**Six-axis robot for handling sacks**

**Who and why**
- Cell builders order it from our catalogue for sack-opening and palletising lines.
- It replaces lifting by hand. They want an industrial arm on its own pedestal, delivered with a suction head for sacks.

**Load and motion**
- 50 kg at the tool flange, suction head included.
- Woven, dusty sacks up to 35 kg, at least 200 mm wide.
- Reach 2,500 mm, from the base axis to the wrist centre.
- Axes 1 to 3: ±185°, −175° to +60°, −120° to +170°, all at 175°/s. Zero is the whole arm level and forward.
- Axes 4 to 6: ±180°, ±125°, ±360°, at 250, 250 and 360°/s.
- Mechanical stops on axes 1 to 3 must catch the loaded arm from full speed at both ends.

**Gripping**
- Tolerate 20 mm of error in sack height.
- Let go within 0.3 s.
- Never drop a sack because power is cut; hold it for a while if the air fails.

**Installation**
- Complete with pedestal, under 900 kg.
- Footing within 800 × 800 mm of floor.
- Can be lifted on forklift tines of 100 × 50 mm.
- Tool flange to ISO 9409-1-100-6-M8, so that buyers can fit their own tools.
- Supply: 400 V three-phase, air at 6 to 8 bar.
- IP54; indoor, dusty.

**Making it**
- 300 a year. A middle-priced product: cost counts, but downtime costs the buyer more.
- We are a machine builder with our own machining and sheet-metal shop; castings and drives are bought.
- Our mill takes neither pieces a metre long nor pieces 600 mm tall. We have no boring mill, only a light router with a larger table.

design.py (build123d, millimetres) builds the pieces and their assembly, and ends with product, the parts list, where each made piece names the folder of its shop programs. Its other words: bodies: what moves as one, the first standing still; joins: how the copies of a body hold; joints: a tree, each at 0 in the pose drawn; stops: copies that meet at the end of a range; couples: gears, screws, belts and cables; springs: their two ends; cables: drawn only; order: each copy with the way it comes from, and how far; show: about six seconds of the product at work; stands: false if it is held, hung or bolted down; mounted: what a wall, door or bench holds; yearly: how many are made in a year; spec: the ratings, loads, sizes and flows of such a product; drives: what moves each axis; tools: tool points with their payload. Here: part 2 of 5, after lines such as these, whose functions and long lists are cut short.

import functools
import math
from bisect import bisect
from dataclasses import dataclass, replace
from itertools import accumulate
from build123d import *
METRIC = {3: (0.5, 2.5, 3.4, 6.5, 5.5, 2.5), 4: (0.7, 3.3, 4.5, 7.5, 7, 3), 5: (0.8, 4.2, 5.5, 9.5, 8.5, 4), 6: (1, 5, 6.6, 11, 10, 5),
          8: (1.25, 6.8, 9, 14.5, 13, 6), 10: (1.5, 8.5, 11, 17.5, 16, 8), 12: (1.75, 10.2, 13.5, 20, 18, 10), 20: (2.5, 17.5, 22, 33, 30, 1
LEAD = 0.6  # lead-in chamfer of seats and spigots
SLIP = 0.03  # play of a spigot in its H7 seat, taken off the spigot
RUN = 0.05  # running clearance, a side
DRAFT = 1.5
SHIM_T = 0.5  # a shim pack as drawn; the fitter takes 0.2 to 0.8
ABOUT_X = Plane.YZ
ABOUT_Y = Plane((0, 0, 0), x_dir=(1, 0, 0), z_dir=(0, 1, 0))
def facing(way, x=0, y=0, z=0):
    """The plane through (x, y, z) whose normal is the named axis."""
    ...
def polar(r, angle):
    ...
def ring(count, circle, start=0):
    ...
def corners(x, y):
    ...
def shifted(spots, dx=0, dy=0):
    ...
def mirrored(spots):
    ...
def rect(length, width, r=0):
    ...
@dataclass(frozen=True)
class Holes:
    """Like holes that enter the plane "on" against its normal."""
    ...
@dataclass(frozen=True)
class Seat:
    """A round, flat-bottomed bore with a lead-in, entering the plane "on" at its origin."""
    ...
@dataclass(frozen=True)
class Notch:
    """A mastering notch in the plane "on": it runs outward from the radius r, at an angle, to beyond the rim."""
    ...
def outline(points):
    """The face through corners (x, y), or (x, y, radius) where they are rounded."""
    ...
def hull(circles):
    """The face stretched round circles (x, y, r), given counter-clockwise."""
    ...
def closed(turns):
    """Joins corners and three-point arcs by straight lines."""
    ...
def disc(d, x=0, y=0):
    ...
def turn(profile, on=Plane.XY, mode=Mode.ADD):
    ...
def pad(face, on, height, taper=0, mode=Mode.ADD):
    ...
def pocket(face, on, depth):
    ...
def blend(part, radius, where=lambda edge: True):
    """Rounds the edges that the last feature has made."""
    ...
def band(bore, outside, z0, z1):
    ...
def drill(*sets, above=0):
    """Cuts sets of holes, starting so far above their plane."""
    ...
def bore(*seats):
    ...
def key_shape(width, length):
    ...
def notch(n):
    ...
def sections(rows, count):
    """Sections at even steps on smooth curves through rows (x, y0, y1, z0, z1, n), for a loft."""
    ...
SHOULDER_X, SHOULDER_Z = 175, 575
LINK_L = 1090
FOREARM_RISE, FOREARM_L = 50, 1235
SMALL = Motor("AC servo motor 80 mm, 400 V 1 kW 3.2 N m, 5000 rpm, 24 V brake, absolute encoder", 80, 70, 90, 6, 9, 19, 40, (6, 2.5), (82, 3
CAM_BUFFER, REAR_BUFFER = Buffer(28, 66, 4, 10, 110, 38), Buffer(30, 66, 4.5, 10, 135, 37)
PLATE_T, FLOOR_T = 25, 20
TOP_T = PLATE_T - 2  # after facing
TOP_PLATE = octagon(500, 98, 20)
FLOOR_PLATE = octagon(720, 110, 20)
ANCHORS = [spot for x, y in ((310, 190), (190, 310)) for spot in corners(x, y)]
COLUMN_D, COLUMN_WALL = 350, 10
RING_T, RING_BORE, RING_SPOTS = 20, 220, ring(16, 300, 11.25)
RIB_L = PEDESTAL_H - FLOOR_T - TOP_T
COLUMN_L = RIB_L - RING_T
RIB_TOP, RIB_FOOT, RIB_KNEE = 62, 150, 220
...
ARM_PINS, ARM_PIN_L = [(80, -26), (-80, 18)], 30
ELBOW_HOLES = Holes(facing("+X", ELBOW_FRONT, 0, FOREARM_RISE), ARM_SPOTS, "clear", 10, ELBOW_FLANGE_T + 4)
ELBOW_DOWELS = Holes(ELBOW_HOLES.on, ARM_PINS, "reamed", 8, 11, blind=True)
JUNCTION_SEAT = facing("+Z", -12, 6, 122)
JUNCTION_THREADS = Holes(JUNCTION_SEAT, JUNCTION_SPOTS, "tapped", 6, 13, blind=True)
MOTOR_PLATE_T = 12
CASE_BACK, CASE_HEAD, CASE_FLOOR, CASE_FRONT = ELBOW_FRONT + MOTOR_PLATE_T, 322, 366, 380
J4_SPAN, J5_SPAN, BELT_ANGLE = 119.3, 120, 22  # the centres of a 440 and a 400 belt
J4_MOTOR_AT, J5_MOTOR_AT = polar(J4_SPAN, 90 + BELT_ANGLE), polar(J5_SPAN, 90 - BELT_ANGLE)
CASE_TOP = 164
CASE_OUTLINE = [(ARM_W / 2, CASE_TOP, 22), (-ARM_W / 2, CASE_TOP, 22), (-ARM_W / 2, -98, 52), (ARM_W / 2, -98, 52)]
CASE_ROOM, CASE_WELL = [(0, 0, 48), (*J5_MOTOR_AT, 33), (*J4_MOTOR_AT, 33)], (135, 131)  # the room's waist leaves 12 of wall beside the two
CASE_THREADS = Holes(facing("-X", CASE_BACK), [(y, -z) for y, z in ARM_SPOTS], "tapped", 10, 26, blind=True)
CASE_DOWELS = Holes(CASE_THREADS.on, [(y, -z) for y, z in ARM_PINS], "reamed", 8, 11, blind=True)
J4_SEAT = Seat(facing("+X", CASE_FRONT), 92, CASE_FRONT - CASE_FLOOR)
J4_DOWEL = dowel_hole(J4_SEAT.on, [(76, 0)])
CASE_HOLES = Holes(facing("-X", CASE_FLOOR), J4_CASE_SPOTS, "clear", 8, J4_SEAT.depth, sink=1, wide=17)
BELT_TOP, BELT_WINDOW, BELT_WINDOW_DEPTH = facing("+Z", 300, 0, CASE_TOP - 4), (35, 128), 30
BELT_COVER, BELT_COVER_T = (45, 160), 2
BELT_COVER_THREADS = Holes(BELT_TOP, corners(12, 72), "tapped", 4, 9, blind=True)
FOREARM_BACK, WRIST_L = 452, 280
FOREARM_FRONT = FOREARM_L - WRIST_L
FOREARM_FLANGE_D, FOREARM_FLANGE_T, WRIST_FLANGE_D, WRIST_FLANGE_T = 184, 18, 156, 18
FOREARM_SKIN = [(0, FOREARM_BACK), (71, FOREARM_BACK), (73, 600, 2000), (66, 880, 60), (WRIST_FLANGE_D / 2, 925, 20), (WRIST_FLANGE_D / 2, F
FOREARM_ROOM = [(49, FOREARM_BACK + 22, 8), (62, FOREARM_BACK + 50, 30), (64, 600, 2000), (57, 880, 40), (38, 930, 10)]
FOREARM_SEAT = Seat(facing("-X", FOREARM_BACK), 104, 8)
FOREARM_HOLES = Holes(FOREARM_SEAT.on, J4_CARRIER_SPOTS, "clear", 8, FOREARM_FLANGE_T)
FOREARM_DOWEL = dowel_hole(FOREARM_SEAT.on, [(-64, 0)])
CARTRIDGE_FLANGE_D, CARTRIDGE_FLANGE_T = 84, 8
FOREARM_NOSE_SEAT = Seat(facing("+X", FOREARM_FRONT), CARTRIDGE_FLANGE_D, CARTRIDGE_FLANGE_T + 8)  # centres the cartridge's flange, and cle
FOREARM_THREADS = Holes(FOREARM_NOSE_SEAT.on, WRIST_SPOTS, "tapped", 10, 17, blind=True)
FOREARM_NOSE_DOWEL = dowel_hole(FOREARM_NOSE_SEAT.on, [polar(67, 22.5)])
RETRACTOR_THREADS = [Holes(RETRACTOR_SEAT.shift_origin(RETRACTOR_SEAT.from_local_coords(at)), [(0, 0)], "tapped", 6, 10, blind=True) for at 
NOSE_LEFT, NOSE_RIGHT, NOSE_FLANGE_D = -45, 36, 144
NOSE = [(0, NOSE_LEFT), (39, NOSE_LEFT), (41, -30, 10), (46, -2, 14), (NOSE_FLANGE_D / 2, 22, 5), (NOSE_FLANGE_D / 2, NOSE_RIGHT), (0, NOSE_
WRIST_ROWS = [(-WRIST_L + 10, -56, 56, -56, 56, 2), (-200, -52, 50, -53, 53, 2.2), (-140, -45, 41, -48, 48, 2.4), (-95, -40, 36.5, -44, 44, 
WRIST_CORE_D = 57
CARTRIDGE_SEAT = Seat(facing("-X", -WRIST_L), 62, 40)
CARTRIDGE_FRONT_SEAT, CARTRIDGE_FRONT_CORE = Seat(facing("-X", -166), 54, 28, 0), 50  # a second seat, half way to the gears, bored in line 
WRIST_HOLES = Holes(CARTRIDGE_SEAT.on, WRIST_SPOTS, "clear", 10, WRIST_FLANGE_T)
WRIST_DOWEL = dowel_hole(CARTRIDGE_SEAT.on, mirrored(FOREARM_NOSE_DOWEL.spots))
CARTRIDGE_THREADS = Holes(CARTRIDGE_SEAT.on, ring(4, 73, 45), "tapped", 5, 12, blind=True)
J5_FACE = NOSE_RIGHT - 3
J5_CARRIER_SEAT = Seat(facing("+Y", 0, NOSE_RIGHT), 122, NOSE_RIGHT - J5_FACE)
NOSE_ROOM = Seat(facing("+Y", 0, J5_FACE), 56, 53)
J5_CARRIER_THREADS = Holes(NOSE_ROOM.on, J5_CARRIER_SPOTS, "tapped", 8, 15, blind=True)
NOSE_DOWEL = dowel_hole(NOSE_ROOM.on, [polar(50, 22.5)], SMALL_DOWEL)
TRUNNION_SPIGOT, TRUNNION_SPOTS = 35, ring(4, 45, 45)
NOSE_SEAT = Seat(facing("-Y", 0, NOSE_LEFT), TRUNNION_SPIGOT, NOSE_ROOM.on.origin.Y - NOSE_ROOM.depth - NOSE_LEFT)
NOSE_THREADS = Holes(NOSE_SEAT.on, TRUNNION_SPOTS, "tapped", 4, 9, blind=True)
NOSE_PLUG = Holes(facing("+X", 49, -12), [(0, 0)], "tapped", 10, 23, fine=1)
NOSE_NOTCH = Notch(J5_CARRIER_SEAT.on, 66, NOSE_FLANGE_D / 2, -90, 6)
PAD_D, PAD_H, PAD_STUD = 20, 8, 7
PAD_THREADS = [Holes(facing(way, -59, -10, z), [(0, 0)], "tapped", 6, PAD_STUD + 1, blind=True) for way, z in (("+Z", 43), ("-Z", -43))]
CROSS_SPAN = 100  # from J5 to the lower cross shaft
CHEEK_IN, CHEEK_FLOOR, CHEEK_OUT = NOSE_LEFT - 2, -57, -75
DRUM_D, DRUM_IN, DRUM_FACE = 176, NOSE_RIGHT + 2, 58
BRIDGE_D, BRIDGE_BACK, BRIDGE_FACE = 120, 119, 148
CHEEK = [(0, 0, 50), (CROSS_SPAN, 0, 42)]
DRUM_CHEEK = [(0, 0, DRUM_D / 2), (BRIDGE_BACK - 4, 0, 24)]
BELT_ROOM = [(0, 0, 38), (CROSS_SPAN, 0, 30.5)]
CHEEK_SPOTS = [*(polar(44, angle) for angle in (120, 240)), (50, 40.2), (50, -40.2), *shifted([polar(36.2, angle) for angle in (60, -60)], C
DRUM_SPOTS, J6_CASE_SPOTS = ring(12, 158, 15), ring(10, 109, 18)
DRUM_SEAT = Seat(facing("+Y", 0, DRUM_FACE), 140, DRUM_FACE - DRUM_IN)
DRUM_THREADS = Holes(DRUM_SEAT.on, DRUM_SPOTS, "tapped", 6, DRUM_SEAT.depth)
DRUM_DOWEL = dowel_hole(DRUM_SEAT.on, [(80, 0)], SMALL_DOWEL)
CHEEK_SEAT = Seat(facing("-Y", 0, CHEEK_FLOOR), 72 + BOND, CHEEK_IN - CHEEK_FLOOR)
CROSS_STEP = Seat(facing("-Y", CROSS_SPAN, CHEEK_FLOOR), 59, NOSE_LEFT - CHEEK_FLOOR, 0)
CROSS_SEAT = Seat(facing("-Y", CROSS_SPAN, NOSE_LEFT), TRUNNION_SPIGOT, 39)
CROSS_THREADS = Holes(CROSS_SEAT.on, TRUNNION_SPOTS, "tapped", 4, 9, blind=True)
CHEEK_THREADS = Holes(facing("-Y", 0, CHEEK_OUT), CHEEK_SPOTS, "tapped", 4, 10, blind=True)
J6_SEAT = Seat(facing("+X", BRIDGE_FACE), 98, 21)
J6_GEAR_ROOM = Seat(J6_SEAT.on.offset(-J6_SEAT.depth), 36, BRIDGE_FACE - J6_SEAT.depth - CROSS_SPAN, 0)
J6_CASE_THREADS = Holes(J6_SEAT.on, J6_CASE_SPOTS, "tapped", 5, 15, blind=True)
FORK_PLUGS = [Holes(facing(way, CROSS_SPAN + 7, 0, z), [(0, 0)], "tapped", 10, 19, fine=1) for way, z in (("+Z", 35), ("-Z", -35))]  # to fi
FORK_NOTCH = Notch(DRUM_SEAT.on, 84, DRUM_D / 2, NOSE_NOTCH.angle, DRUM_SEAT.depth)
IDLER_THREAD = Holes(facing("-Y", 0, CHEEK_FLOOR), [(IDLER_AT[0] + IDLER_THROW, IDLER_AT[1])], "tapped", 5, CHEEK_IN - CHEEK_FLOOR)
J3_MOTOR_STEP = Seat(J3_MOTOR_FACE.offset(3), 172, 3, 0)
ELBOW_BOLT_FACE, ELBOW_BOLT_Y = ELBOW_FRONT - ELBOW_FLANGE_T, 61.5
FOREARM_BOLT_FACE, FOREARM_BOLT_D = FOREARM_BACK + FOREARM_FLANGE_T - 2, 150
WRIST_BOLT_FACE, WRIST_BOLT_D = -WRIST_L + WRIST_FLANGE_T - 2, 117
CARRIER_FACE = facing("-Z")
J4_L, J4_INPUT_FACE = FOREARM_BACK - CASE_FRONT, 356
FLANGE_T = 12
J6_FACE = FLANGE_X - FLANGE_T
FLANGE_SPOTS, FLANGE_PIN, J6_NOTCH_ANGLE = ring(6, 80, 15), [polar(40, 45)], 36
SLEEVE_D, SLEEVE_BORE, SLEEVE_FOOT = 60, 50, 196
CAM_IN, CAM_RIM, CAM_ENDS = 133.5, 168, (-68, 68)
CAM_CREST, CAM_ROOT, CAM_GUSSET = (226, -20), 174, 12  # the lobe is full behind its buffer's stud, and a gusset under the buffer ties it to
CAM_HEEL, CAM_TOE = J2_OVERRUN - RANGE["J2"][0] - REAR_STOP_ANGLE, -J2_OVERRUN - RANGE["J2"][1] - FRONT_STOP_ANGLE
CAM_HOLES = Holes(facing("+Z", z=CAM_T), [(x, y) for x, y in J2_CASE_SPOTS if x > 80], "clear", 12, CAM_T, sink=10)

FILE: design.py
CAM_SEAT = Plane((0, 0, CAM_T / 2), x_dir=(*polar(1, CAM_TOE), 0), z_dir=(*polar(1, CAM_TOE + 90), 0)).offset(-CAM_BUFFER.length)
CAM_THREAD = Holes(CAM_SEAT, [(FRONT_STOP_R, 0)], "tapped", CAM_BUFFER.stud, CAM_BUFFER.stud + 1, blind=True)

BELT_PITCH, BELT_T = 5, 2  # HTD 5M
GROOVE_W, GROOVE_DEPTH, PITCH_LINE = 3, 2.2, 0.57
MOTOR_TEETH, J4_TEETH, CROSS_TEETH = 32, 48, 30
PULLEY_W, J5_PULLEY_X, J4_PULLEY_X = 17, 279, 301
J4_PULLEY_SPOTS = ring(4, 54, 45)
J4_PULLEY_L, J4_PULLEY_BELL, J4_PULLEY_STEP = J4_INPUT_FACE - J4_PULLEY_X, 15, 22
J4_PULLEY_HOLES = Holes(CARRIER_FACE, J4_PULLEY_SPOTS, "clear", 5, J4_PULLEY_L, sink=25)
J4_PULLEY_THREADS = Holes(facing("+Z", z=FOREARM_BACK - J4_INPUT_FACE), J4_PULLEY_SPOTS, "tapped", 5, 14)
# Each tube is bonded to its pinion shaft. Its rear hexagon is a greased sliding fit, whose play is 0.01 degrees at the flange
J5_HEX, J6_HEX, HEX_PLAY, SOCKET_PLAY = 22, 10, 0.02, 0.01  # across flats
J5_TUBE_D, J6_TUBE_D = 30, 16
SOCKET_L, SOCKET_MOUTH = {J5_HEX: 32, J6_HEX: 16}, {J5_HEX: 27, J6_HEX: 13}
J5_TUBE_X, J6_TUBE_X = 333, 316
J5_PULLEY_L, J5_PULLEY_BELL = J5_TUBE_X + 28 - J5_PULLEY_X, 33
MOTOR_PULLEY_HUB, MOTOR_PULLEY_L, SET_SCREW_AT, SET_SCREW_L = 36, J4_PULLEY_X + PULLEY_W - J5_PULLEY_X, 20.5, 5
MOTOR_PULLEY_THREAD = Holes(facing("-X", -MOTOR_PULLEY_HUB / 2, 0, SET_SCREW_AT), [(0, 0)], "tapped", 4, 9)
COUPLING_X, COUPLING_D, COUPLING_HUB, COUPLING_SLOT = 269, 28, 41, 33
J6_TUBE_ROOM, J5_PULLEY_ROOM = 2, 1  # tube and pulley stay clear of the next shoulder, so that no bearing is clamped along the forearm
COUPLING_SHOULDER = J6_TUBE_X - J6_TUBE_ROOM - COUPLING_X
COUPLING_L = COUPLING_SHOULDER + 15
# The hollow J5 pinion shaft has no wall for the 8 x 7 key of its diameter, and its 9 N m don't need one: 80 MPa on this key, beside the bond
KEY_W, KEY_L, KEY_SUNK = 4, 10, 2.5  # DIN 6885 A 4 x 4 x 10


@dataclass(frozen=True)
class Mitre:
    """A stock mitre gear: the apex of its cone at the origin, its back toward +z."""
    module: float
    teeth: int
    face: float
    bore: float
    hub: float
    boss: float
    back: float  # mounting distance


J5_MITRE, J6_MITRE = Mitre(2, 25, 8, 25, 40, 28.8, 42), Mitre(1.5, 20, 6, 12, 20, 17, 28)
# Each gear's cone distance is set on a dry build, for contact and backlash, before it is bonded: the J5 pinion by the shim under the cartridge's flange,
# the other five by shim rings behind them. A last pack at its collar leaves the J6 pinion shaft 0.05 of end float.
J5_SHIM, J6_SHIM, THRUST_WASHER, END_FLOAT = (25.1, 35, SHIM_T), (12.1, 17, SHIM_T), (12.3, 21, 1), 0.05
# Along the forearm, rearward from the wrist's centre
J5_SHAFT_NOSE, J5_SHAFT_COLLAR, J5_SHAFT_HEX, J5_SHAFT_END = J6_MITRE.back + SHIM_T + THRUST_WASHER[2], 147, 155, 180
J6_SHAFT_NOSE, J6_SHAFT_COLLAR, J6_SHAFT_HEX, J6_SHAFT_END = 14, J5_SHAFT_END + THRUST_WASHER[2] + END_FLOAT + SHIM_T, 190, 205
J5_TUBE_L = FOREARM_L - J5_SHAFT_HEX - J5_TUBE_X - 0.5
J6_TUBE_L = FOREARM_L - J6_SHAFT_HEX - J6_TUBE_X - 0.5
J5_KEY_AT, J6_KEY_AT = 36, 21.5
J5_INPUT_KEY, J6_INPUT_KEY = (J5_MITRE.bore, J5_KEY_AT - J5_FACE), (J6_MITRE.bore, J6_FACE - CROSS_SPAN - J6_KEY_AT)
NEEDLE_L, SEAL_W, SEAL_PRESS = 14, 6, 0.1
CARTRIDGE_D, CARTRIDGE_END = CARTRIDGE_FRONT_SEAT.d - SLIP, WRIST_L + SHIM_T + CARTRIDGE_FLANGE_T
CARTRIDGE_HOLES = Holes(facing("+Z", z=CARTRIDGE_END), CARTRIDGE_THREADS.spots, "clear", 5, CARTRIDGE_FLANGE_T)
TRUNNION_D, TRUNNION_IN, TRUNNION_OUT = 55, -NOSE_LEFT - J6_MITRE.back - SHIM_T, 13
TRUNNION_HOLES = Holes(facing("+Z", z=TRUNNION_OUT), TRUNNION_SPOTS, "clear", 4, TRUNNION_OUT, sink=4.5)
CROSS_PULLEY_AT, CROSS_PULLEY_W = TRUNNION_OUT - NOSE_LEFT, 15
CIRCLIP_AT, CIRCLIP_ROOT, CIRCLIP_GROOVE = CROSS_PULLEY_AT + CROSS_PULLEY_W, 11.5, 1.1  # DIN 471, 12 x 1
CROSS_SHAFT_END, CROSS_KEY_AT = CIRCLIP_AT + 2.2, 66
GASKET_T, GASKET_ROOM, CHEEK_COVER_T = 1, 0.8, 2  # a gasket as cut, and as squeezed
CAP_FACE, CAP_H, CAP_DEPTH = DRUM_FACE + 12, 35, 22
CAP_HOLES = Holes(facing("+Z", z=CAP_H), DRUM_SPOTS, "clear", 6, CAP_H, sink=CAP_H - 10)
CAP_PLUG = Holes(CAP_HOLES.on, [(0, 0)], "tapped", 10, CAP_H - CAP_DEPTH, fine=1)

# Tool flange ISO 9409-1-100-6-M8; its two relieved pins are set in with retaining compound, before it meets the reducer
FLANGE_D, TOOL_SPOTS, TOOL_PIN, TOOL_PILOT = 125, ring(6, 100, 30), [(50, 0)], 63
TOOL_THREADS = Holes(CARRIER_FACE, TOOL_SPOTS, "tapped", 8, FLANGE_T)
TOOL_DOWEL = Holes(CARRIER_FACE, TOOL_PIN, "reamed", 8, FLANGE_T)
FLANGE_HOLES = Holes(CARRIER_FACE, FLANGE_SPOTS, "clear", 6, FLANGE_T, sink=6.5)
FLANGE_DOWEL = Holes(CARRIER_FACE, FLANGE_PIN, "reamed", 6, FLANGE_T)
FLANGE_PIN_L, FLANGE_PIN_Z = 16, 3
FLANGE_NOTCH = Notch(facing("+Z", z=FLANGE_T), 55, FLANGE_D / 2, 90 + J6_NOTCH_ANGLE, 5)

# ---------------------------------------------------------------- motor plate

PLATE_FRONT, PLATE_BACK = facing("+Z", z=MOTOR_PLATE_T), facing("-Z")
# Each belt motor slides in until its belt's teeth clear the pulley's flange, and out to tension it. It is screwed to a tapped frame, which slides with it
# in a closed pocket, where the rim of the belt case keeps it. Plate and motors are bedded in flange sealant.
BELT_SLACK, BELT_TAKE_UP, MOTOR_PULLEY_FLANGE, PULLEY_PASS = 4.5, 1, 54, 60
NUT_FRAME, NUT_FRAME_T = (78, 82, 7), 6
NUT_SUNK = NUT_FRAME_T + 0.4
NUT_THREADS = Holes(facing("+Z", z=NUT_FRAME_T), SMALL.spots, "tapped", 6, NUT_FRAME_T)
BELT_MOTORS = [(J4_MOTOR_AT, 90 + BELT_ANGLE), (J5_MOTOR_AT, 90 - BELT_ANGLE)]
MOTOR_SLOTS = [(spot, angle) for at, angle in BELT_MOTORS for spot in shifted(SMALL.spots, *at)]
BEARINGS = {"6805": (25, 37, 7), "6807": (35, 47, 7), "6001": (12, 28, 8), "63001": (12, 28, 12), "6811": (55, 72, 9)}
# The J5 pulley's rear bearing sits in a ring, shut in between a shoulder of the plate and the J6 motor's spigot; two threads draw it out with the pulley
PLATE_SEAT, PLATE_BORE = Seat(PLATE_BACK, SMALL.spigot, 10), Seat(PLATE_BACK, 65, MOTOR_PLATE_T, 0)
BEARING_RING_BACK = 3.2
PULLER_THREADS = Holes(facing("-Z", z=BEARING_RING_BACK), ring(2, 55.5), "tapped", 4, MOTOR_PLATE_T - BEARING_RING_BACK)
CLIP_THREAD = Holes(facing("+Y", 0, CASE_TOP, MOTOR_PLATE_T / 2), [(0, 0)], "tapped", 6, 9, blind=True)
PLATE_THREADS = Holes(PLATE_FRONT, SMALL.spots, "tapped", 6, MOTOR_PLATE_T)
PLATE_HOLES = Holes(PLATE_FRONT, ARM_SPOTS, "clear", 10, MOTOR_PLATE_T)
PLATE_DOWELS = Holes(PLATE_FRONT, ARM_PINS, "reamed", 8, MOTOR_PLATE_T)

# ---------------------------------------------------------------- sheet pieces on base and turret

TOP_THREADS = Holes(facing("+Z", z=TOP_T), FOOT_SPOTS, "tapped", 20, TOP_T)
TOP_DRAINS = Holes(facing("+Z", z=PLATE_T), ring(6, 190), "plain", 6.6, PLATE_T)
TOP_HOLES = Holes(TOP_DRAINS.on, RING_SPOTS, "clear", 12, PLATE_T, sink=13)
RING_THREADS = Holes(facing("+Z", z=RING_T), RING_SPOTS, "tapped", 12, RING_T)
TOP_DOWELS = Holes(TOP_THREADS.on, FOOT_PINS, "reamed", 12, TOP_T)
FRAME_T, FRAME_BEND, FRAME_SPAN, FRAME_STRAP = 10, 12, 228, 68
FRAME_W, FRAME_LOW, FRAME_HIGH, FRAME_WINDOW = 152, 37, 147, (108, 66)
FRAME_HOLES = Holes(facing("+Z", z=FRAME_T), [(-FRAME_BOLT_X, 0), (FRAME_BOLT_X, 0)], "clear", 12, FRAME_T)
WASHERS = {6: (6.4, 12, 1.6), 8: (8.4, 16, 1.6), 12: (13, 24, 2.5)}  # ISO 7089
PANEL_T, CONNECTOR_PLATE_T = 3, 4
PANEL, PANEL_SPOTS, PANEL_WINDOW = (128, 170), corners(56, 77), (100, 142)
PANEL_THREADS = Holes(facing("+Y", -BOX_L / 2, BOX_W / 2), PANEL_SPOTS, "tapped", 4, BOX_WALL)
POWER_AT, POWER_CUT, POWER_SPOTS = (-24, 0), (35, 112), corners(16, 65)  # size 24B bulkhead housing
DATA_AT, AIR_AT, EARTH_AT, BULKHEAD_D = (36, -45), (36, 10), (36, 56), 20
POWER_THREADS = Holes(facing("+Z", z=CONNECTOR_PLATE_T), shifted(POWER_SPOTS, *POWER_AT), "tapped", 4, CONNECTOR_PLATE_T)
EARTH_THREAD = Holes(POWER_THREADS.on, [EARTH_AT], "tapped", 6, CONNECTOR_PLATE_T)
# Connector plate, box and side panel each have an earth stud on a spot left bare: a nut locks it, and a second nut clamps the lugs
BOX_EARTH = Holes(facing("-Z", -BOX_L / 2, 30, -BOX_H / 2), [(0, 0)], "tapped", 6, BOX_WALL)
PANEL_EARTH = Holes(facing("+Z", z=PANEL_T), [(38, -60)], "tapped", 6, PANEL_T)
NUT_H, EARTH_LUG_T, EARTH_LUG_L, EARTH_LUG_BARREL = 5.2, 1, 19, 5.6
RATING_PLATE, RATING_PLATE_AT = (44, 56, 0.5), (-108, 58)
BOARD, BOARD_T, BOARD_AT, BOARD_SPOTS, STANDOFF_L = (84, 60), 1.6, (0, 34), corners(37, 25), 8
CELL_D, CELL_L, CELLS_AT = 26, 50, (0, -36)
STRAP_T, STRAP_W, STRAP_L, STRAP_SPOTS = 1, 20, 86, [(-36.5, 0), (36.5, 0)]
CELL_PAD, STRAP_RISE = (48, 20, 3), CELL_D + 2  # the foam is squeezed by a third
STRAP_THREADS = Holes(facing("+Z", z=PANEL_T), shifted(STRAP_SPOTS, *CELLS_AT), "tapped", 3, PANEL_T)
BRACKET_T, BRACKET_W, BRACKET_RISE, BRACKET_OUT, BRACKET_HOLE = 4, 64, 54, 100, 66
BRACKET_FOOT = 24
BRACKET_HOLES = Holes(facing("+Z", z=BRACKET_T), [polar(x, -90 - BRACKET_LEAN) for x, _ in BRACKET_SPOTS], "clear", 8, BRACKET_T)
# The shoulder conduit's slack lies in a tray that turns with the turret, 58 above the connector box and out beyond its plugs
TRAY_T, TRAY_W, TRAY_LIP, TRAY_DROP, TRAY_BACK, TRAY_FRONT = 3, 118, 32, 59, -490, 28
TRAY_WEB = [(TRAY_FRONT, TRAY_DROP + 16, 8), (-40, TRAY_DROP + 16, 40), (-260, TRAY_LIP, 40), (TRAY_BACK, TRAY_LIP, 12)]
TRAY_BREAK = 0.3  # brushed onto all its cut edges, over which the conduit slides
TRAY_EDGE = [(TRAY_FRONT, TRAY_LIP, 12), (TRAY_BACK, TRAY_LIP, 12)]
TRAY_HOLES = Holes(facing("+Y", z=TRAY_DROP), BRACKET_SPOTS, "clear", 8, TRAY_T)
GLAND_THREAD, GLAND_H, CONDUIT_D, TRUNK_D, HOSE_D = 40, 34, 34, 28, 15
GROMMET_T = 6
# The loose leads through J1: diameter, and radius and angle in the sleeve. Arm power holds 24 cores (4 x 2.5, 12 x 0.75 and four brake pairs), and arm data
# 29 (four encoders, two valves and the switch), each under a screen and a sheath. The webs between the comb's holes are 3.5 or more
HARNESS = {"J2 power": (13, 15, 7), "J2 encoder": (7, 18, 55), "J1 encoder": (7, 18, 89), "J1 power": (11, 16, 132), "air": (8, 17.5, 178), "arm power": (17, 13, 240), "arm data": (10, 16.5, 310)}
GROMMET_SPREAD = 1.6
# Their middle line and its heading, round the floor of the base. From comb to grommet they lie free for 1.06 m, which J1 twists by 175 degrees a metre at most
J1_LOOP = [((0, 0, 170), (0, 0, -1)), ((-14, 34, 98), (-0.2, 0.66, -0.72)), ((22, 98, 50), (0.86, 0.38, -0.34)), ((104, 80, 30), (0.72, -0.68, -0.1)), ((132, -8, 28), (-0.06, -1, 0)),
           ((78, -106, 28), (-0.8, -0.6, 0)), ((-16, -104, 40), (-0.74, 0.6, 0.3)), ((-72, -34, 80), (-0.64, 0.62, 0.45)), ((-160, 0, BASE_PORT.on.origin.Z), (-1, 0, 0))]
STANDOFF_HOLES = Holes(STRAP_THREADS.on, shifted(BOARD_SPOTS, *BOARD_AT), "plain", 4.2, PANEL_T)
STRAP_LINE = [(-STRAP_L / 2, 0), (-CELL_D, 0), (-CELL_D, STRAP_RISE), (CELL_D, STRAP_RISE), (CELL_D, 0), (STRAP_L / 2, 0)]
JUNCTION, JUNCTION_GLAND, JUNCTION_GLAND_L = (100, 54, 76), Plane((-26, -16, 68), x_dir=(1, 0, 0), z_dir=(0, -1, 1)), 36
JUNCTION_PORTS = {"J3": [facing("+Y", x, 27, 22) for x in (-30, 30)], "J6": [facing("+Y", x, 27, 52) for x in (32, 16)],
                  "J4": [facing("+Z", x, -14, 76) for x in (24, 6)], "J5": [facing("+Z", x, 14, 76) for x in (6, 24)], "hose": [facing("+Z", -28, 16, 76)]}
PORT_L, CLIP_AT = 9, (22, 20)

# ---------------------------------------------------------------- suction head, from the tool flange down

UPPER, UPPER_T, UPPER_PILOT = 160, 12, 4
LOWER, LOWER_T = (300, 250), 10
ROD_SPOTS = corners(59, 59)
HEAD_GAP, STROKE = 137, 25
# The greased bushes reach down inside the springs: a push on the lip's edge is 1.3 bush lengths off centre, and friction takes half of it at most
BUSH_D, BUSH_L, BUSH_COLLAR = 22, 70, 3  # the spring, and the rod's shoulder at full stroke, press the collar against the upper plate
SPRING_D, SPRING_WIRE, SPRING_L, SPRING_FREE, SPRING_COILS = 34, 4, HEAD_GAP - BUSH_COLLAR, 140, 9
ROD_D, ROD_BODY, ROD_THREAD, ROD_WASHER = 16, 22, 17, (10.5, 30, 2.5)
LOWER_Z = -UPPER_T - HEAD_GAP - LOWER_T
ROD_TOP = UPPER_T + HEAD_GAP
ROD_STOP = ROD_TOP - BUSH_L - STROKE
ROD_PILOT = LOWER_T - 1  # each rod is located by a pilot in the lower plate
ROD_SEATS = [Seat(facing("+Z", x, y, LOWER_T), ROD_D, LOWER_T) for x, y in ROD_SPOTS]
ROD_SOCKET = Holes(facing("-Z", z=-ROD_PILOT), [(0, 0)], "tapped", 10, 22, blind=True)
ROD_CROSS_HOLE = Holes(facing("+X", ROD_BODY / 2, 0, 36), [(0, 0)], "plain", 6, ROD_BODY)  # for a tommy bar
UPPER_HOLES = Holes(facing("+Z"), mirrored(TOOL_SPOTS), "clear", 8, UPPER_T)
UPPER_DOWEL = Holes(facing("+Z"), TOOL_PIN, "reamed", 8, UPPER_T)
BUSH_SEATS = [Seat(facing("+Z", x, y), BUSH_D, UPPER_T) for x, y in ROD_SPOTS]
NECK, NECK_WALL, NECK_L, NECK_TOP, NECK_FOOT, NECK_T = 80, 4, 83, 144, 92, 10
CUP_Z = LOWER_Z - 2 * NECK_T - NECK_L
CUP_D, CUP_H, CUP_ROOF, CUP_ROOM, CUP_MOUTH, LIP_T = 178, 46, 12, 132, 156, 8
CUP_SPOTS, SUCTION_PORT = corners(24, 24), 24
NECK_THREADS = Holes(facing("+Z", z=NECK_T), CUP_SPOTS, "tapped", 8, NECK_T)
CUP_HOLES = Holes(facing("+Z"), CUP_SPOTS, "clear", 8, CUP_ROOF)
CUP_TAP_AT, BLOW_TAP_AT = (57, -14), (-57, 14)
CUP_TAP = Holes(facing("+Z"), [CUP_TAP_AT, BLOW_TAP_AT], "tapped", 10, CUP_ROOF, fine=1)
SCREEN_T, SCREEN_STEP, SCREEN_D = 2, 5, 155
FILTER_T = 0.5  # the mesh under the screen keeps the sacks' dust and grains out of the ejector
SCREEN_THREADS = Holes(facing("-Z", z=SCREEN_STEP - CUP_H), ring(4, 143, 45), "tapped", 4, 9, blind=True)
EJECTOR_AT, VALVE_AT, SWITCH_AT, SENSE_AT = (0, 10), (104, 84), (108, -48), (108, -96)
BLOW_VALVE_AT, BLOW_AT, VALVE_PORT, VALVE_BRANCH = (-104, 84), (-104, 34), 24, 19
NOZZLE_Y = 14
EJECTOR_SPOTS, UNIT_SPOTS = [(0, -37), (0, 37)], [(-22, 0), (22, 0)]
LOWER_THREADS = Holes(facing("+Z", z=LOWER_T), [*shifted(EJECTOR_SPOTS, *EJECTOR_AT), *(spot for at in (VALVE_AT, BLOW_VALVE_AT, SWITCH_AT) for spot in shifted(UNIT_SPOTS, *at))], "tapped", 5, LOWER_T)
SACK_TOP = 54
SACK_ROWS = [(-150, -88, 88, -34, 34, 4), (-146, -102, 102, -44, 44, 4), (-120, -110, 110, -52, 50, 3.6), (-70, -114, 114, -58, 57, 3.6), (0, -115, 115, -58, 58, 3.6),
             (70, -114, 114, -57, 57, 3.6), (120, -110, 110, -52, 51, 3.6), (146, -104, 104, -46, 46, 4), (150, -90, 90, -36, 36, 4)]


# ---------------------------------------------------------------- castings: a skin, the room inside it, then what is machined


@functools.cache
def base_skin():
    with BuildPart() as part:
        turn(BELL)
        tunnel = pad(outline(shifted(rect(125, 132, 12), BASE_BACK + 72)), Plane.XY, STOP_PAD.origin.Z, taper=2, mode=Mode.PRIVATE)
        add(tunnel.fillet(5, tunnel.edges().group_by(Axis.Z)[-1]))
        blend(part, 6, lambda edge: edge.center().Z > 1)
        foot = pad(outline(FOOT), Plane.XY, FOOT_T, taper=3, mode=Mode.PRIVATE)
        add(foot.fillet(4, foot.edges().group_by(Axis.Z)[-1]))
        back = [(BASE_BACK, BOX_W / 2 + 4), (BASE_BACK, -BOX_W / 2 - 4), (BASE_BACK + 30, -BOX_W / 2 - 4), (BASE_BACK + 30, BOX_W / 2 + 4)]
        top = [(x - 6 * (x > BASE_BACK), y - math.copysign(5, y)) for x, y in back]
        loft([outline(back), Pos(0, 0, BOX_Z + BOX_H / 2) * outline(top)])
        for x, y in FRAME_THREADS.spots:
            pad(disc(46, x, y), Plane.XY, FRAME_SEAT, taper=4)
    return part.part


@functools.cache
def base_room():
    with BuildPart() as part:
        turn(BELL_ROOM)
        tunnel = pad(outline(shifted(rect(125, 106, 14), BASE_BACK + 80)), Plane.XY.offset(-1), TUNNEL_H, taper=2, mode=Mode.PRIVATE)
        add(tunnel.fillet(6, tunnel.edges().group_by(Axis.Z)[-1]))
    return part.part


def make_base():
    with BuildPart() as part:
        add(base_skin())
        add(base_room(), mode=Mode.SUBTRACT)
        bore(BASE_SEAT, BASE_PORT, STOP_SEAT)
        drill(BASE_HOLES, FOOT_HOLES, above=4)
        drill(FOOT_DOWELS, JACK_THREADS, FRAME_THREADS, BOX_THREADS, BASE_EARTH, BASE_DOWEL, STOP_THREADS)
        notch(BASE_NOTCH)
    return part.part


def shoulder_outline(less):
    """The ring round J2 with its leg down to the disc, seen along J2."""
    return hull([(SHOULDER_X, SHOULDER_Z, SHOULDER_D / 2 - less), (62, 372, 24 - less), (150, 372, 24 - less)])


def shoulder_ring():
    r, ((y0, z0), (y1, z1), (y2, z2)) = DISC_D / 2, RING_SLOPE
    with BuildPart() as part:
        loft([Plane.XZ * shoulder_outline(0), Plane.XZ.offset(-150) * shoulder_outline(5)])
        pad(outline([(y0, z0), (y1, z1, 500), (y2, z2), (200, z2), (200, z0)]), ABOUT_X.offset(-20), 400, mode=Mode.SUBTRACT)
        blend(part, 8)
        turn([(0, 340), (r - 6, 340), (r + 2, 366, 30), (243, 434, 80), (358, 520), (358, 760), (0, 760)], mode=Mode.INTERSECT)
    return part.part

@functools.cache
def turret_skin():
    r, seat, shoulder = DISC_D / 2, MOTOR_SEAT_D / 2, shoulder_ring()
    with BuildPart() as part:
        turn([(0, DISC_Z), (r, DISC_Z), (r, 352, 10), (128, DECK_Z - 2, 16), (46, DECK_Z + 3, 8), (42, SLEEVE_TOP - 1, 4), (0, SLEEVE_TOP + 1)])
        turn([(0, 338), (52, 340, 12), (62, 372, 20), (seat, 386, 10), (seat, J1_MOTOR_Z), (0, J1_MOTOR_Z)], facing("+Z", J1_MOTOR_X))
        blend(part, 8)
        add(shoulder)
        pad(Rot(0, 0, -MARK_ANGLE) * outline(shifted(rect(MARK_W + 4, MARK_W, 3), SHOULDER_D / 2)), facing("+Y", SHOULDER_X, 0, SHOULDER_Z), MARK_L, taper=3)
        turn([(0, 1), (SHOULDER_BOSS_D / 2, 1), (SHOULDER_BOSS_D / 2 - 1, J2_FACE), (0, J2_FACE)], facing("+Y", SHOULDER_X, 0, SHOULDER_Z))
        for y in STOP_RIB_Y:
            add(Solid.extrude_taper(Plane.XZ * outline(STOP_RIB) if y < 0 else -(Plane.XZ * outline(STOP_RIB)), (0, y, 0), DRAFT))
        pad(outline(shifted(rect(64, 36, 14), BRACKET_X, BRACKET_Z)), Plane.XZ.offset(90), -BRACKET_Y - 90, taper=2)
        floor = [(0, J2_MOTOR_Y), (SHOULDER_POCKET_D / 2 - 2, J2_MOTOR_Y, 6), (SHOULDER_POCKET_D / 2 + 4, 160), (0, 160)]
        turn(floor, facing("+Y", SHOULDER_X, 0, SHOULDER_Z), Mode.SUBTRACT)
        blend(part, 5)
    return part.part


@functools.cache
def turret_room():
    with BuildPart() as part:
        turn([(0, DISC_Z - 50), (GEAR_ROOM_D / 2 + 2, DISC_Z - 50), (GEAR_ROOM_D / 2, GEAR_ROOM_Z, 3), (0, GEAR_ROOM_Z)])
        leg = pad(outline(LEG_ROOM), Plane.XZ.offset(-LEG_ROOM_Y[1]), LEG_ROOM_Y[1] - LEG_ROOM_Y[0], mode=Mode.PRIVATE)
        add(leg.fillet(3, leg.edges().filter_by(Plane.XZ)))
    return part.part


def make_turret():
    with BuildPart() as part:
        add(turret_skin())
        add(turret_room(), mode=Mode.SUBTRACT)
        bore(TURRET_SEAT, SLEEVE_STEP, SLEEVE_SEAT, J1_MOTOR_SEAT, PINION_ROOM, J2_SEAT)
        drill(TURRET_THREADS, J1_MOTOR_THREADS, J2_CARRIER_HOLES, J2_MOTOR_THREADS, REAR_STOP_THREAD, BRACKET_THREADS, GREASE_PORT, TURRET_DOWEL, J2_DOWEL)
        notch(TURRET_NOTCH)
    return part.part


@functools.cache
def link_skin():
    with BuildPart() as part:
        loft(sections(LINK_ROWS, 56))
        turn(SHOULDER_HUB, ABOUT_Y)
        blend(part, 26)
        turn(ELBOW_HUB, facing("+Y", LINK_L))
        blend(part, 24)
        pad(outline(rect(MARK_W + 2, MARK_L, 3)), facing("-Z", 0, LINK_J2_FACE - MARK_L / 2 - 2, 5 - SHOULDER_D / 2), 10, taper=5)
        flanks = extrude(outline(shifted(rect(2 * FIN_R, FIN_Y[1] - FIN_Y[0]), LINK_L - FIN_R, sum(FIN_Y) / 2)), FIN_R, both=True, taper=1, mode=Mode.PRIVATE)
        add(flanks & pad(outline(FIN), Plane.XZ, -FIN_Y[0], mode=Mode.PRIVATE))
        for on in COVER_SEATS:
            pad(outline(rect(COVER_L + 6, COVER_W + 6, 26)), on.offset(-36), 36, taper=4)
            blend(part, 5)
        for x in BOSS_XS:
            turn([(0, -12), (BOSS_D / 2 + 4, -12), (BOSS_D / 2, -0.5, 2), (0, 0)], facing("-Y", x, BOSS_Y))
    return part.part


@functools.cache
def link_room():
    """The core, with its prints through both hubs and both windows."""
    with BuildPart() as part:
        loft(sections(LINK_ROOM_ROWS, 44))
        for seat, inner, end in ((LINK_J2_SEAT, 94, -48), (LINK_J3_SEAT, 84, -48)):
            r = seat.d / 2 - 4
            turn([(0, 50), (r, 50), (r, -seat.depth + 4, 4), (r - 10, -seat.depth - 1, 10), (inner, end, 20), (inner - 30, end - 26), (0, end - 26)], seat.on)
        for on in COVER_SEATS:
            pad(outline(rect(WINDOW_L + 4, WINDOW_W + 4, 22)), on.offset(-50), 90, taper=2)
        for on in CLAMP_SEATS:
            pad(disc(CLAMP_D), on.offset(-CLAMP_T), CLAMP_T + 6, taper=-15, mode=Mode.SUBTRACT)
    return part.part


def make_link_arm():
    with BuildPart() as part:
        add(link_skin())
        add(link_room(), mode=Mode.SUBTRACT)
        bore(LINK_J2_SEAT, LINK_J3_SEAT)
        drill(LINK_J2_THREADS, LINK_J3_THREADS, BOSS_THREADS, *COVER_THREADS, *LINK_DOWELS, *CLAMP_THREADS)
        for on in CLAMP_SEATS:
            turn([(0, CLAMP_T), (CLAMP_DRILL / 2, CLAMP_T), (CLAMP_DRILL / 2, 0), (0, -CLAMP_DISH)], on, Mode.SUBTRACT)
    return part.part


def drafted(profile, length, on):
    """A profile (y, z) that is widest at z = 0, run along X from a machined face; its far face leans for draft."""
    slope = math.tan(math.radians(DRAFT))
    wedge = outline([(0, -200), (length - 200 * slope, -200), (length, 0), (length - 200 * slope, 200), (0, 200)])
    side = Plane(on.origin, x_dir=on.z_dir, z_dir=on.z_dir.cross(Vector(0, 0, 1))).offset(-200)
    return Solid.extrude(Plane(on.origin, x_dir=(0, 1, 0), z_dir=(1, 0, 0)) * profile, on.z_dir * length) & Solid.extrude(side * wedge, side.z_dir * 400)


def elbow_flange():
    w, low = ARM_W / 2, FOREARM_RISE - 98
    return outline([(w, 0), (w - 3, 114, 20), (3 - w, 114, 20), (-w, 0), (1.5 - w, low, 44), (w - 1.5, low, 44)])


@functools.cache
def elbow_skin():
    with BuildPart() as part:
        loft(sections(ELBOW_ROWS, 12))
        turn(ELBOW_BARREL, ABOUT_Y)
        blend(part, 3)
        add(drafted(elbow_flange(), ELBOW_FLANGE_T + 4.5, facing("-X", ELBOW_FRONT)))
        blend(part, 4)
        for way, side, tip, height in (("+Z", 1, J3_STOP_Y - 14, J3_LUG_T), ("-Z", -1, J3_STOP_Y + 22, 16)):
            pad(outline(shifted(rect(J3_LUG_W, -tip, 8), J3_STOP_R, side * tip / 2)), facing(way), height, taper=2)
        pad(outline(rect(88, 94, 10)), JUNCTION_SEAT.offset(-28), 28, taper=3)
    return part.part


@functools.cache
def elbow_room():
    """The core, with its prints through the side opening, the window, the J3 bore and the front."""
    r = ELBOW_OPENING / 2
    with BuildPart() as part:
        loft(sections(ELBOW_ROOM_ROWS, 14))
        turn([(0, J3_FACE - 35), (J3_SEAT.d / 2 - 4, J3_FACE - 35), (J3_SEAT.d / 2 - 4, J3_MOTOR_Y + 3), (r + 8, J3_MOTOR_Y + 3, 5), (r + 13, -10, 30), (r + 13, 44, 14), (r, 58, 6), (r, ELBOW_RIM + 40), (0, ELBOW_RIM + 40)], ABOUT_Y)
        pad(outline(ELBOW_WINDOW), Plane.XZ.offset(-ELBOW_WINDOW_Y[1]), ELBOW_WINDOW_Y[1] - ELBOW_WINDOW_Y[0])
    return part.part


def make_elbow_housing():
    with BuildPart() as part:
        add(elbow_skin())
        add(elbow_room(), mode=Mode.SUBTRACT)
        for side in ("+Y", "-Y"):
            pad(outline(shifted(rect(8, 300), ELBOW_BOLT_FACE - 4)), facing(side).offset(ELBOW_BOLT_Y), ARM_W, mode=Mode.SUBTRACT)
        bore(J3_SEAT, J3_MOTOR_STEP)
        drill(J3_CARRIER_HOLES, J3_MOTOR_THREADS, J3_DOWEL, *J3_STOP_THREADS, ELBOW_HOLES, ELBOW_DOWELS, JUNCTION_THREADS)
        notch(ELBOW_NOTCH)
    return part.part


@functools.cache
def belt_case_skin():
    with BuildPart() as part:
        pad(outline(CASE_OUTLINE), ABOUT_X.offset(CASE_BACK), CASE_HEAD + 10 - CASE_BACK, taper=2)
        fillet(part.edges().group_by(Axis.X)[-1], 14)
        turn([(0, CASE_HEAD - 20), (91, CASE_HEAD - 20), (88, CASE_FRONT), (0, CASE_FRONT)], ABOUT_X)
        blend(part, 12)
    return part.part


@functools.cache
def belt_case_room():
    with BuildPart() as part:
        loft([ABOUT_X.offset(x) * hull([(y, z, r + more) for y, z, r in CASE_ROOM]) for x, more in ((CASE_BACK - 6, 2), (CASE_HEAD, 0))])
        fillet(part.edges().group_by(Axis.X)[-1], 3)
        turn([(0, CASE_BACK - 6), (CASE_WELL[0] / 2, CASE_BACK - 6), (CASE_WELL[1] / 2, CASE_FLOOR, 3), (0, CASE_FLOOR)], ABOUT_X)
    return part.part


def make_belt_case():
    with BuildPart() as part:
        add(belt_case_skin())
        add(belt_case_room(), mode=Mode.SUBTRACT)
        pad(outline(rect(ARM_W, ARM_W)), BELT_TOP, 6, mode=Mode.SUBTRACT)
        pocket(outline(rect(*BELT_WINDOW, 7)), BELT_TOP, BELT_WINDOW_DEPTH)
        bore(J4_SEAT)
        drill(CASE_THREADS, CASE_DOWELS, J4_DOWEL, BELT_COVER_THREADS)
        drill(CASE_HOLES, above=4)
    return part.part


@functools.cache
def forearm_skin():
    with BuildPart() as part:
        turn(FOREARM_SKIN, ABOUT_X)
        add(drafted(disc(FOREARM_FLANGE_D), FOREARM_FLANGE_T + 2, facing("+X", FOREARM_BACK)))
        for holes in RETRACTOR_THREADS:
            pad(disc(34), holes.on.offset(-16), 16, taper=12)
    return part.part


@functools.cache
def forearm_room():
    """The core, with a print at each end."""
    with BuildPart() as part:
        turn([(0, FOREARM_BACK - 60), (FOREARM_ROOM[0][0], FOREARM_BACK - 60), *FOREARM_ROOM, (FOREARM_ROOM[-1][0], FOREARM_FRONT + 60), (0, FOREARM_FRONT + 60)], ABOUT_X)
    return part.part


def make_forearm():
    with BuildPart() as part:
        add(forearm_skin())
        add(forearm_room(), mode=Mode.SUBTRACT)
        turn(band(FOREARM_BOLT_D, FOREARM_FLANGE_D + 2, FOREARM_BOLT_FACE, FOREARM_BOLT_FACE + 6), ABOUT_X, Mode.SUBTRACT)
        bore(FOREARM_SEAT, FOREARM_NOSE_SEAT)
        drill(FOREARM_HOLES, FOREARM_DOWEL, FOREARM_THREADS, FOREARM_NOSE_DOWEL, *RETRACTOR_THREADS)
    return part.part


@functools.cache
def wrist_skin():
    with BuildPart() as part:
        loft(sections(WRIST_ROWS, 14))
        turn(NOSE, ABOUT_Y)
        blend(part, 14)
        add(drafted(disc(WRIST_FLANGE_D), WRIST_FLANGE_T + 2, facing("+X", -WRIST_L)))
        turn([(0, -16), (13, -16), (10, 0), (0, 0)], NOSE_PLUG.on)
        for holes in PAD_THREADS:
            pad(disc(PAD_D + 6), holes.on.offset(-10), 10, taper=10)
    return part.part


@functools.cache
def wrist_room():
    """The core, with prints through the rear flange and the J5 bore."""
    r, waist, start = WRIST_CORE_D / 2, CARTRIDGE_FRONT_CORE / 2, CARTRIDGE_FRONT_SEAT.on.origin.X
    end = start + CARTRIDGE_FRONT_SEAT.depth
    with BuildPart() as part:
        turn([(0, -WRIST_L - 50), (r, -WRIST_L - 50), (r, start), (waist, start + 5), (waist, end - 5), (r, end), (r, -24, 4), (20, -12), (0, -12)], ABOUT_X)
        turn([(0, -17), (NOSE_ROOM.d / 2 - 3, -17, 4), (NOSE_ROOM.d / 2 - 3, NOSE_RIGHT + 40), (0, NOSE_RIGHT + 40)], ABOUT_Y)
    return part.part


def make_wrist_housing():
    with BuildPart() as part:
        add(wrist_skin())
        add(wrist_room(), mode=Mode.SUBTRACT)
        turn(band(WRIST_BOLT_D, WRIST_FLANGE_D + 2, WRIST_BOLT_FACE, WRIST_BOLT_FACE + 6), ABOUT_X, Mode.SUBTRACT)
        bore(CARTRIDGE_SEAT, CARTRIDGE_FRONT_SEAT, J5_CARRIER_SEAT, NOSE_ROOM, NOSE_SEAT)
        drill(WRIST_HOLES, WRIST_DOWEL, CARTRIDGE_THREADS, J5_CARRIER_THREADS, NOSE_DOWEL, NOSE_THREADS, NOSE_PLUG, *PAD_THREADS)
        notch(NOSE_NOTCH)
    return part.part


@functools.cache
def fork_skin():
    r = BRIDGE_D / 2
    with BuildPart() as part:
        pad(hull(CHEEK), Plane.XZ.offset(-CHEEK_IN - 12), CHEEK_IN + 12 - CHEEK_OUT)
        pad(hull(DRUM_CHEEK), facing("+Y", 0, DRUM_IN - 12), DRUM_FACE - DRUM_IN + 12)
        gap = outline([(-120, CHEEK_IN), (BRIDGE_BACK + 6, CHEEK_IN, 14), (BRIDGE_BACK + 6, DRUM_IN, 14), (-120, DRUM_IN)])
        extrude(gap, 100, both=True, taper=-1.2, mode=Mode.SUBTRACT)
        turn([(0, CROSS_SPAN), (28, CROSS_SPAN, 0), (34, BRIDGE_BACK - 3, 8), (r, BRIDGE_BACK + 1, 6), (r, BRIDGE_FACE), (0, BRIDGE_FACE)], ABOUT_X)
        turn([(0, CHEEK_IN - 6), (38, CHEEK_IN - 6), (37, -41, 4), (30.5, -35, 6), (30, 26, 26), (0, 27)], facing("+Y", CROSS_SPAN))
        for holes in FORK_PLUGS:
            pad(disc(22), holes.on.offset(-14), 14, taper=6)
    return part.part


def make_swing_fork():
    with BuildPart() as part:
        add(fork_skin())
        pad(outline(rect(400, 400)), DRUM_SEAT.on, 10, mode=Mode.SUBTRACT)
        pocket(hull(BELT_ROOM), CHEEK_THREADS.on, CHEEK_FLOOR - CHEEK_OUT)
        bore(DRUM_SEAT, CHEEK_SEAT, CROSS_STEP, CROSS_SEAT, J6_SEAT, J6_GEAR_ROOM)
        drill(DRUM_THREADS, DRUM_DOWEL, CROSS_THREADS, CHEEK_THREADS, J6_CASE_THREADS, IDLER_THREAD, *FORK_PLUGS)
        notch(FORK_NOTCH)
    return part.part


# ---------------------------------------------------------------- pedestal and sheet pieces


def slab(shape, thickness, round_holes=(), windows=()):
    """A flat piece on z = 0, with holes (diameter, places) and windows."""
    pad(shape, Plane.XY, thickness)
    for d, spots in round_holes:
        with Locations(*[(x, y, thickness) for x, y in spots]):
            Hole(d / 2, thickness)
    for window in windows:
        pocket(window, Plane.XY.offset(thickness), thickness)


def make_floor_plate():
    with BuildPart() as part:
        slab(outline(FLOOR_PLATE), FLOOR_T, [(METRIC[20][2], ANCHORS), (COLUMN_VENT, [(0, 0)])])
    return part.part


def make_column():
    with BuildPart() as part:
        turn(band(COLUMN_D - 2 * COLUMN_WALL, COLUMN_D, 0, COLUMN_L))
    return part.part


def make_rib():
    with BuildPart() as part:
        snipe = 14  # clears the column's weld
        slab(outline([(snipe, 0), (RIB_FOOT, 0), (RIB_FOOT, 30, 20), (RIB_TOP, RIB_KNEE, 200), (RIB_TOP, RIB_L), (0, RIB_L), (0, snipe)]), PLATE_T)
    return part.part


def make_head_ring():
    with BuildPart() as part:
        slab(disc(COLUMN_D), RING_T, [(RING_BORE, [(0, 0)])])
        drill(RING_THREADS)
    return part.part


def make_top_plate():
    with BuildPart() as part:
        slab(outline(TOP_PLATE), PLATE_T, [(COLUMN_VENT, [(0, 0)])])
        turn(band(TOP_UNFACED, 2 * TOP_UNFACED, TOP_T, PLATE_T), mode=Mode.SUBTRACT)
        drill(TOP_THREADS, TOP_DOWELS, TOP_DRAINS, TOP_HOLES)
    return part.part


def bent(line, thickness, radius):
    """The section of a bent strip: line is its outside, with the metal to the left."""
    points = [Vector(p) for p in line]
    ways = [(b - a).normalized() for a, b in zip(points, points[1:])]
    lefts = [Vector(-w.Y, w.X) * thickness for w in ways]
    inner = [points[0] + lefts[0], *(p + a + b for p, a, b in zip(points[1:], lefts, lefts[1:])), points[-1] + lefts[-1]]
    turns = [0, *(a.cross(b).Z for a, b in zip(ways, ways[1:])), 0]
    side = lambda spots, way: [(p.X, p.Y, radius + thickness * (t * way > 0) if t else 0) for p, t in zip(spots, turns)]
    return outline(side(points, 1) + side(inner, -1)[::-1])


def frame_outline(foot):
    """One upright of a fork frame, from the height where its neck begins."""
    w, s = FRAME_W / 2, FRAME_STRAP / 2
    return [(s, foot), (s, FRAME_LOW, 4), (w, FRAME_LOW, 8), (w, FRAME_HIGH, 8), (-w, FRAME_HIGH, 8), (-w, FRAME_LOW, 8), (-s, FRAME_LOW, 4), (-s, foot)]


def make_fork_frame():
    half = FRAME_SPAN / 2
    with BuildPart() as part:
        extrude(Plane.XZ * bent([(-half, FRAME_HIGH), (-half, 0), (half, 0), (half, FRAME_HIGH)], FRAME_T, FRAME_BEND), FRAME_W / 2, both=True)
        extrude(ABOUT_X * outline(frame_outline(0)), FRAME_SPAN, both=True, mode=Mode.INTERSECT)
        extrude(ABOUT_X * outline(shifted(rect(*FRAME_WINDOW, 5), 0, (FRAME_LOW + FRAME_HIGH) / 2)), FRAME_SPAN, both=True, mode=Mode.SUBTRACT)
        drill(FRAME_HOLES)
    return part.part


def stop_outline():
    return outline(rect(STOP_W, 2 * (STOP_REACH + STOP_END), 6))


def stop_pockets():
    return [outline(shifted(rect(*STOP_POCKET, 6.5), 0, side * (STOP_REACH - STOP_POCKET[1] / 2))) for side in (1, -1)]


def make_stop_housing():
    r, top = STOP_SEAT.d / 2 - RUN, STOP_HOLES.on
    with BuildPart() as part:
        pad(stop_outline(), Plane.XY, STOP_H)
        turn([(0, 0), (r, 0), (r, 1 + LEAD - STOP_SEAT.depth), (r - LEAD, 1 - STOP_SEAT.depth), (0, 1 - STOP_SEAT.depth)])
        for room in (*stop_pockets(), outline(rect(T_NECK, STOP_REACH))):
            pocket(room, top, STOP_H - STOP_FLOOR)
        pad(outline(rect(T_SLOT[0], STOP_REACH)), Plane.XY.offset(STOP_FLOOR), T_SLOT[1], mode=Mode.SUBTRACT)
        drill(STOP_HOLES, *STOP_BUFFER_THREADS)
    return part.part


def slide_tiers():
    """Outline and height of the slide's foot, neck and dog."""
    foot, neck = T_SLOT[0] - 2 * SLIDE_PLAY, T_NECK - 2 * SLIDE_PLAY
    return [(outline(rect(foot, SLIDE_L, 2)), T_SLOT[1] - SLIDE_PLAY), (outline(rect(neck, SLIDE_L, 2)), STOP_H - STOP_FLOOR),
            (outline(shifted(rect(*DOG, 2), (DOG[0] - neck) / 2)), STOP_H - STOP_FLOOR + DOG_H)]


def make_stop_slide():
    with BuildPart() as part:
        for shape, height in slide_tiers():
            pad(shape, Plane.XY, height)
    return part.part


def make_connector_box():
    with BuildPart() as part:
        pocketed = outline(rect(BOX_W - 2 * BOX_WALL, BOX_H - 2 * BOX_WALL, BOX_WALL))
        pad(outline(rect(BOX_W, BOX_H, 2 * BOX_WALL)), ABOUT_X.offset(-BOX_L), BOX_L)
        pocket(pocketed, ABOUT_X, BOX_L)
        pocket(outline(rect(*PANEL_WINDOW, 8)), PANEL_THREADS.on, BOX_WALL)
        drill(PANEL_THREADS, BOX_EARTH)
    return part.part


def make_box_gasket():
    with BuildPart() as part:
        slab(outline(rect(BOX_W, BOX_H, 2 * BOX_WALL)), GASKET_T, windows=[outline(rect(BOX_W - 2 * BOX_WALL, BOX_H - 2 * BOX_WALL, BOX_WALL))])
    return part.part


def make_panel_gasket():
    with BuildPart() as part:
        slab(outline(rect(*PANEL, 6)), GASKET_T, [(METRIC[4][2], PANEL_SPOTS)], [outline(rect(*PANEL_WINDOW, 8))])
    return part.part


def make_port_grommet():
    """Squeezed by the port, it seals the box and grips the harness. A knife slit leads from the rim to each hole."""
    with BuildPart() as part:
        slab(disc(BASE_PORT.d + 1), GROMMET_T, [(d, [polar(GROMMET_SPREAD * r, angle)]) for d, r, angle in HARNESS.values()])
    return part.part

def make_cable_comb():
    """Squeezed by the sleeve, it grips the leads, so that they turn with the turret there. It is slit like the grommet."""
    with BuildPart() as part:
        slab(disc(SLEEVE_BORE + 0.6), GROMMET_T, [(d, [polar(r, angle)]) for d, r, angle in HARNESS.values()])
    return part.part


def make_connector_plate():
    with BuildPart() as part:
        slab(outline(rect(BOX_W, BOX_H, 2 * BOX_WALL)), CONNECTOR_PLATE_T, [(METRIC[8][2], BOX_SPOTS), (BULKHEAD_D + 0.4, [DATA_AT, AIR_AT])], [outline(shifted(rect(*POWER_CUT, 3), *POWER_AT))])
        drill(POWER_THREADS, EARTH_THREAD)
    return part.part


def make_side_panel():
    with BuildPart() as part:
        slab(outline(rect(*PANEL, 6)), PANEL_T, [(METRIC[4][2], PANEL_SPOTS)])
        drill(STRAP_THREADS, STANDOFF_HOLES, PANEL_EARTH)
    return part.part


def make_cell_strap():
    with BuildPart() as part:
        extrude(Plane.XZ * bent(STRAP_LINE, STRAP_T, STRAP_T), STRAP_W / 2, both=True)
        drill(Holes(facing("+Z", z=STRAP_T), STRAP_SPOTS, "clear", 3, STRAP_T))
    return part.part


def make_backup_board():
    with BuildPart() as part:
        slab(outline(rect(*BOARD)), BOARD_T, [(3.2, BOARD_SPOTS)])
    return part.part


def make_conduit_bracket():
    """Flat on z = 0 against the turret, with a shelf for the conduit's gland."""
    with BuildPart() as part:
        line = [(-BRACKET_FOOT, 0), (BRACKET_RISE, 0), (BRACKET_RISE, BRACKET_OUT)]
        extrude(ABOUT_X * bent(line, BRACKET_T, BRACKET_T), BRACKET_W / 2, both=True)
        drill(BRACKET_HOLES, Holes(facing("+Y", 0, BRACKET_RISE, BRACKET_HOLE), [(0, 0)], "plain", GLAND_THREAD + 0.5, BRACKET_T))
    return part.part


def make_conduit_tray():
    """A channel along x, whose taller side lies under the conduit bracket."""
    with BuildPart() as part:
        line = [(-TRAY_W, 2 * TRAY_DROP), (-TRAY_W, 0), (0, 0), (0, 2 * TRAY_DROP)]
        pad(bent(line, TRAY_T, TRAY_T), ABOUT_X.offset(TRAY_BACK), TRAY_FRONT - TRAY_BACK)
        for edge, y in ((TRAY_WEB, 0), (TRAY_EDGE, TRAY_W - TRAY_T)):
            side = outline([(TRAY_BACK, 0), (TRAY_FRONT, 0), *edge])
            pad(outline(rect(-3 * TRAY_BACK, 5 * TRAY_DROP)) - side, Plane.XZ.offset(y), TRAY_T, mode=Mode.SUBTRACT)
        cut = [face for face in part.faces() if face.area / face.outer_wire().length < TRAY_T / 2]
        rims = [edge for face in cut for edge in face.edges() if sum(edge in other.edges() for other in cut) == 1]
        chamfer(rims, TRAY_BREAK)
        drill(TRAY_HOLES)
    return part.part


def make_link_cover():
    with BuildPart() as part:
        slab(outline(rect(COVER_L, COVER_W, 22)), COVER_T, [(METRIC[6][2], COVER_SPOTS), (GLAND_THREAD + 0.5, [(0, 0)])])
    return part.part


def make_stop_cam():
    """A sector under the J2 case screws, with a lobe that carries one buffer and meets the other. +x is along the link."""
    def arc(r, a, b):
        return [Vector(polar(r, angle)) for angle in (a, (a + b) / 2, b)]
    with BuildPart() as part:
        (tail, nose), past = CAM_ENDS, CAM_BUFFER.d / 2 + 4
        seat = [CAM_SEAT.from_local_coords((r, 0)) for r in (FRONT_STOP_R + past, CAM_ROOT)]
        lobe = [polar(REAR_STOP_R + past, CAM_HEEL), polar(*CAM_CREST), *((at.X, at.Y) for at in seat)]
        shape = closed([arc(CAM_IN, nose, tail), arc(CAM_RIM, tail, CAM_HEEL), *([Vector(at)] for at in lobe), arc(CAM_RIM, CAM_TOE + CAM_GUSSET, nose)])
        shape = shape.fillet_2d(5, shape.vertices())
        slab(shape, CAM_T)
        drill(CAM_HOLES, CAM_THREAD)
    return part.part


def slid(at, angle):
    """The middle of a belt motor's travel."""
    return Pos(*at) * Pos(*polar((BELT_TAKE_UP - BELT_SLACK) / 2, angle))


def oblong(d, at, angle):
    """A hole drawn out along a belt."""
    return slid(at, angle) * Rot(0, 0, angle - 90) * key_shape(d, d + BELT_SLACK + BELT_TAKE_UP)


def nut_pocket(at, angle):
    sides = [side + abs(travel) + 0.6 for side, travel in zip(NUT_FRAME, polar(BELT_SLACK + BELT_TAKE_UP, angle))]
    return slid(at, angle) * outline(rect(*sides, NUT_FRAME[2]))


def make_motor_plate():
    with BuildPart() as part:
        slab(outline(CASE_OUTLINE), MOTOR_PLATE_T, windows=[oblong(SMALL.spigot + 2 * RUN, *motor) for motor in BELT_MOTORS])
        for motor in BELT_MOTORS:
            pocket(nut_pocket(*motor), PLATE_FRONT, NUT_SUNK)
        for slot in MOTOR_SLOTS:
            pocket(oblong(METRIC[6][2], *slot), PLATE_FRONT, MOTOR_PLATE_T)
        bore(PLATE_SEAT, PLATE_BORE)
        drill(PLATE_THREADS, PLATE_HOLES, PLATE_DOWELS, CLIP_THREAD)
    return part.part


def make_nut_frame():
    with BuildPart() as part:
        slab(outline(rect(*NUT_FRAME)), NUT_FRAME_T, [(PULLEY_PASS, [(0, 0)])])
        drill(NUT_THREADS)
    return part.part


def make_belt_cover():
    """Bedded in flange sealant."""
    with BuildPart() as part:
        slab(outline(rect(*BELT_COVER, 8)), BELT_COVER_T, [(METRIC[4][2], BELT_COVER_THREADS.spots)])
    return part.part


def make_cheek_cover():
    with BuildPart() as part:
        slab(hull(CHEEK), CHEEK_COVER_T, [(METRIC[4][2], CHEEK_SPOTS)])
    return part.part
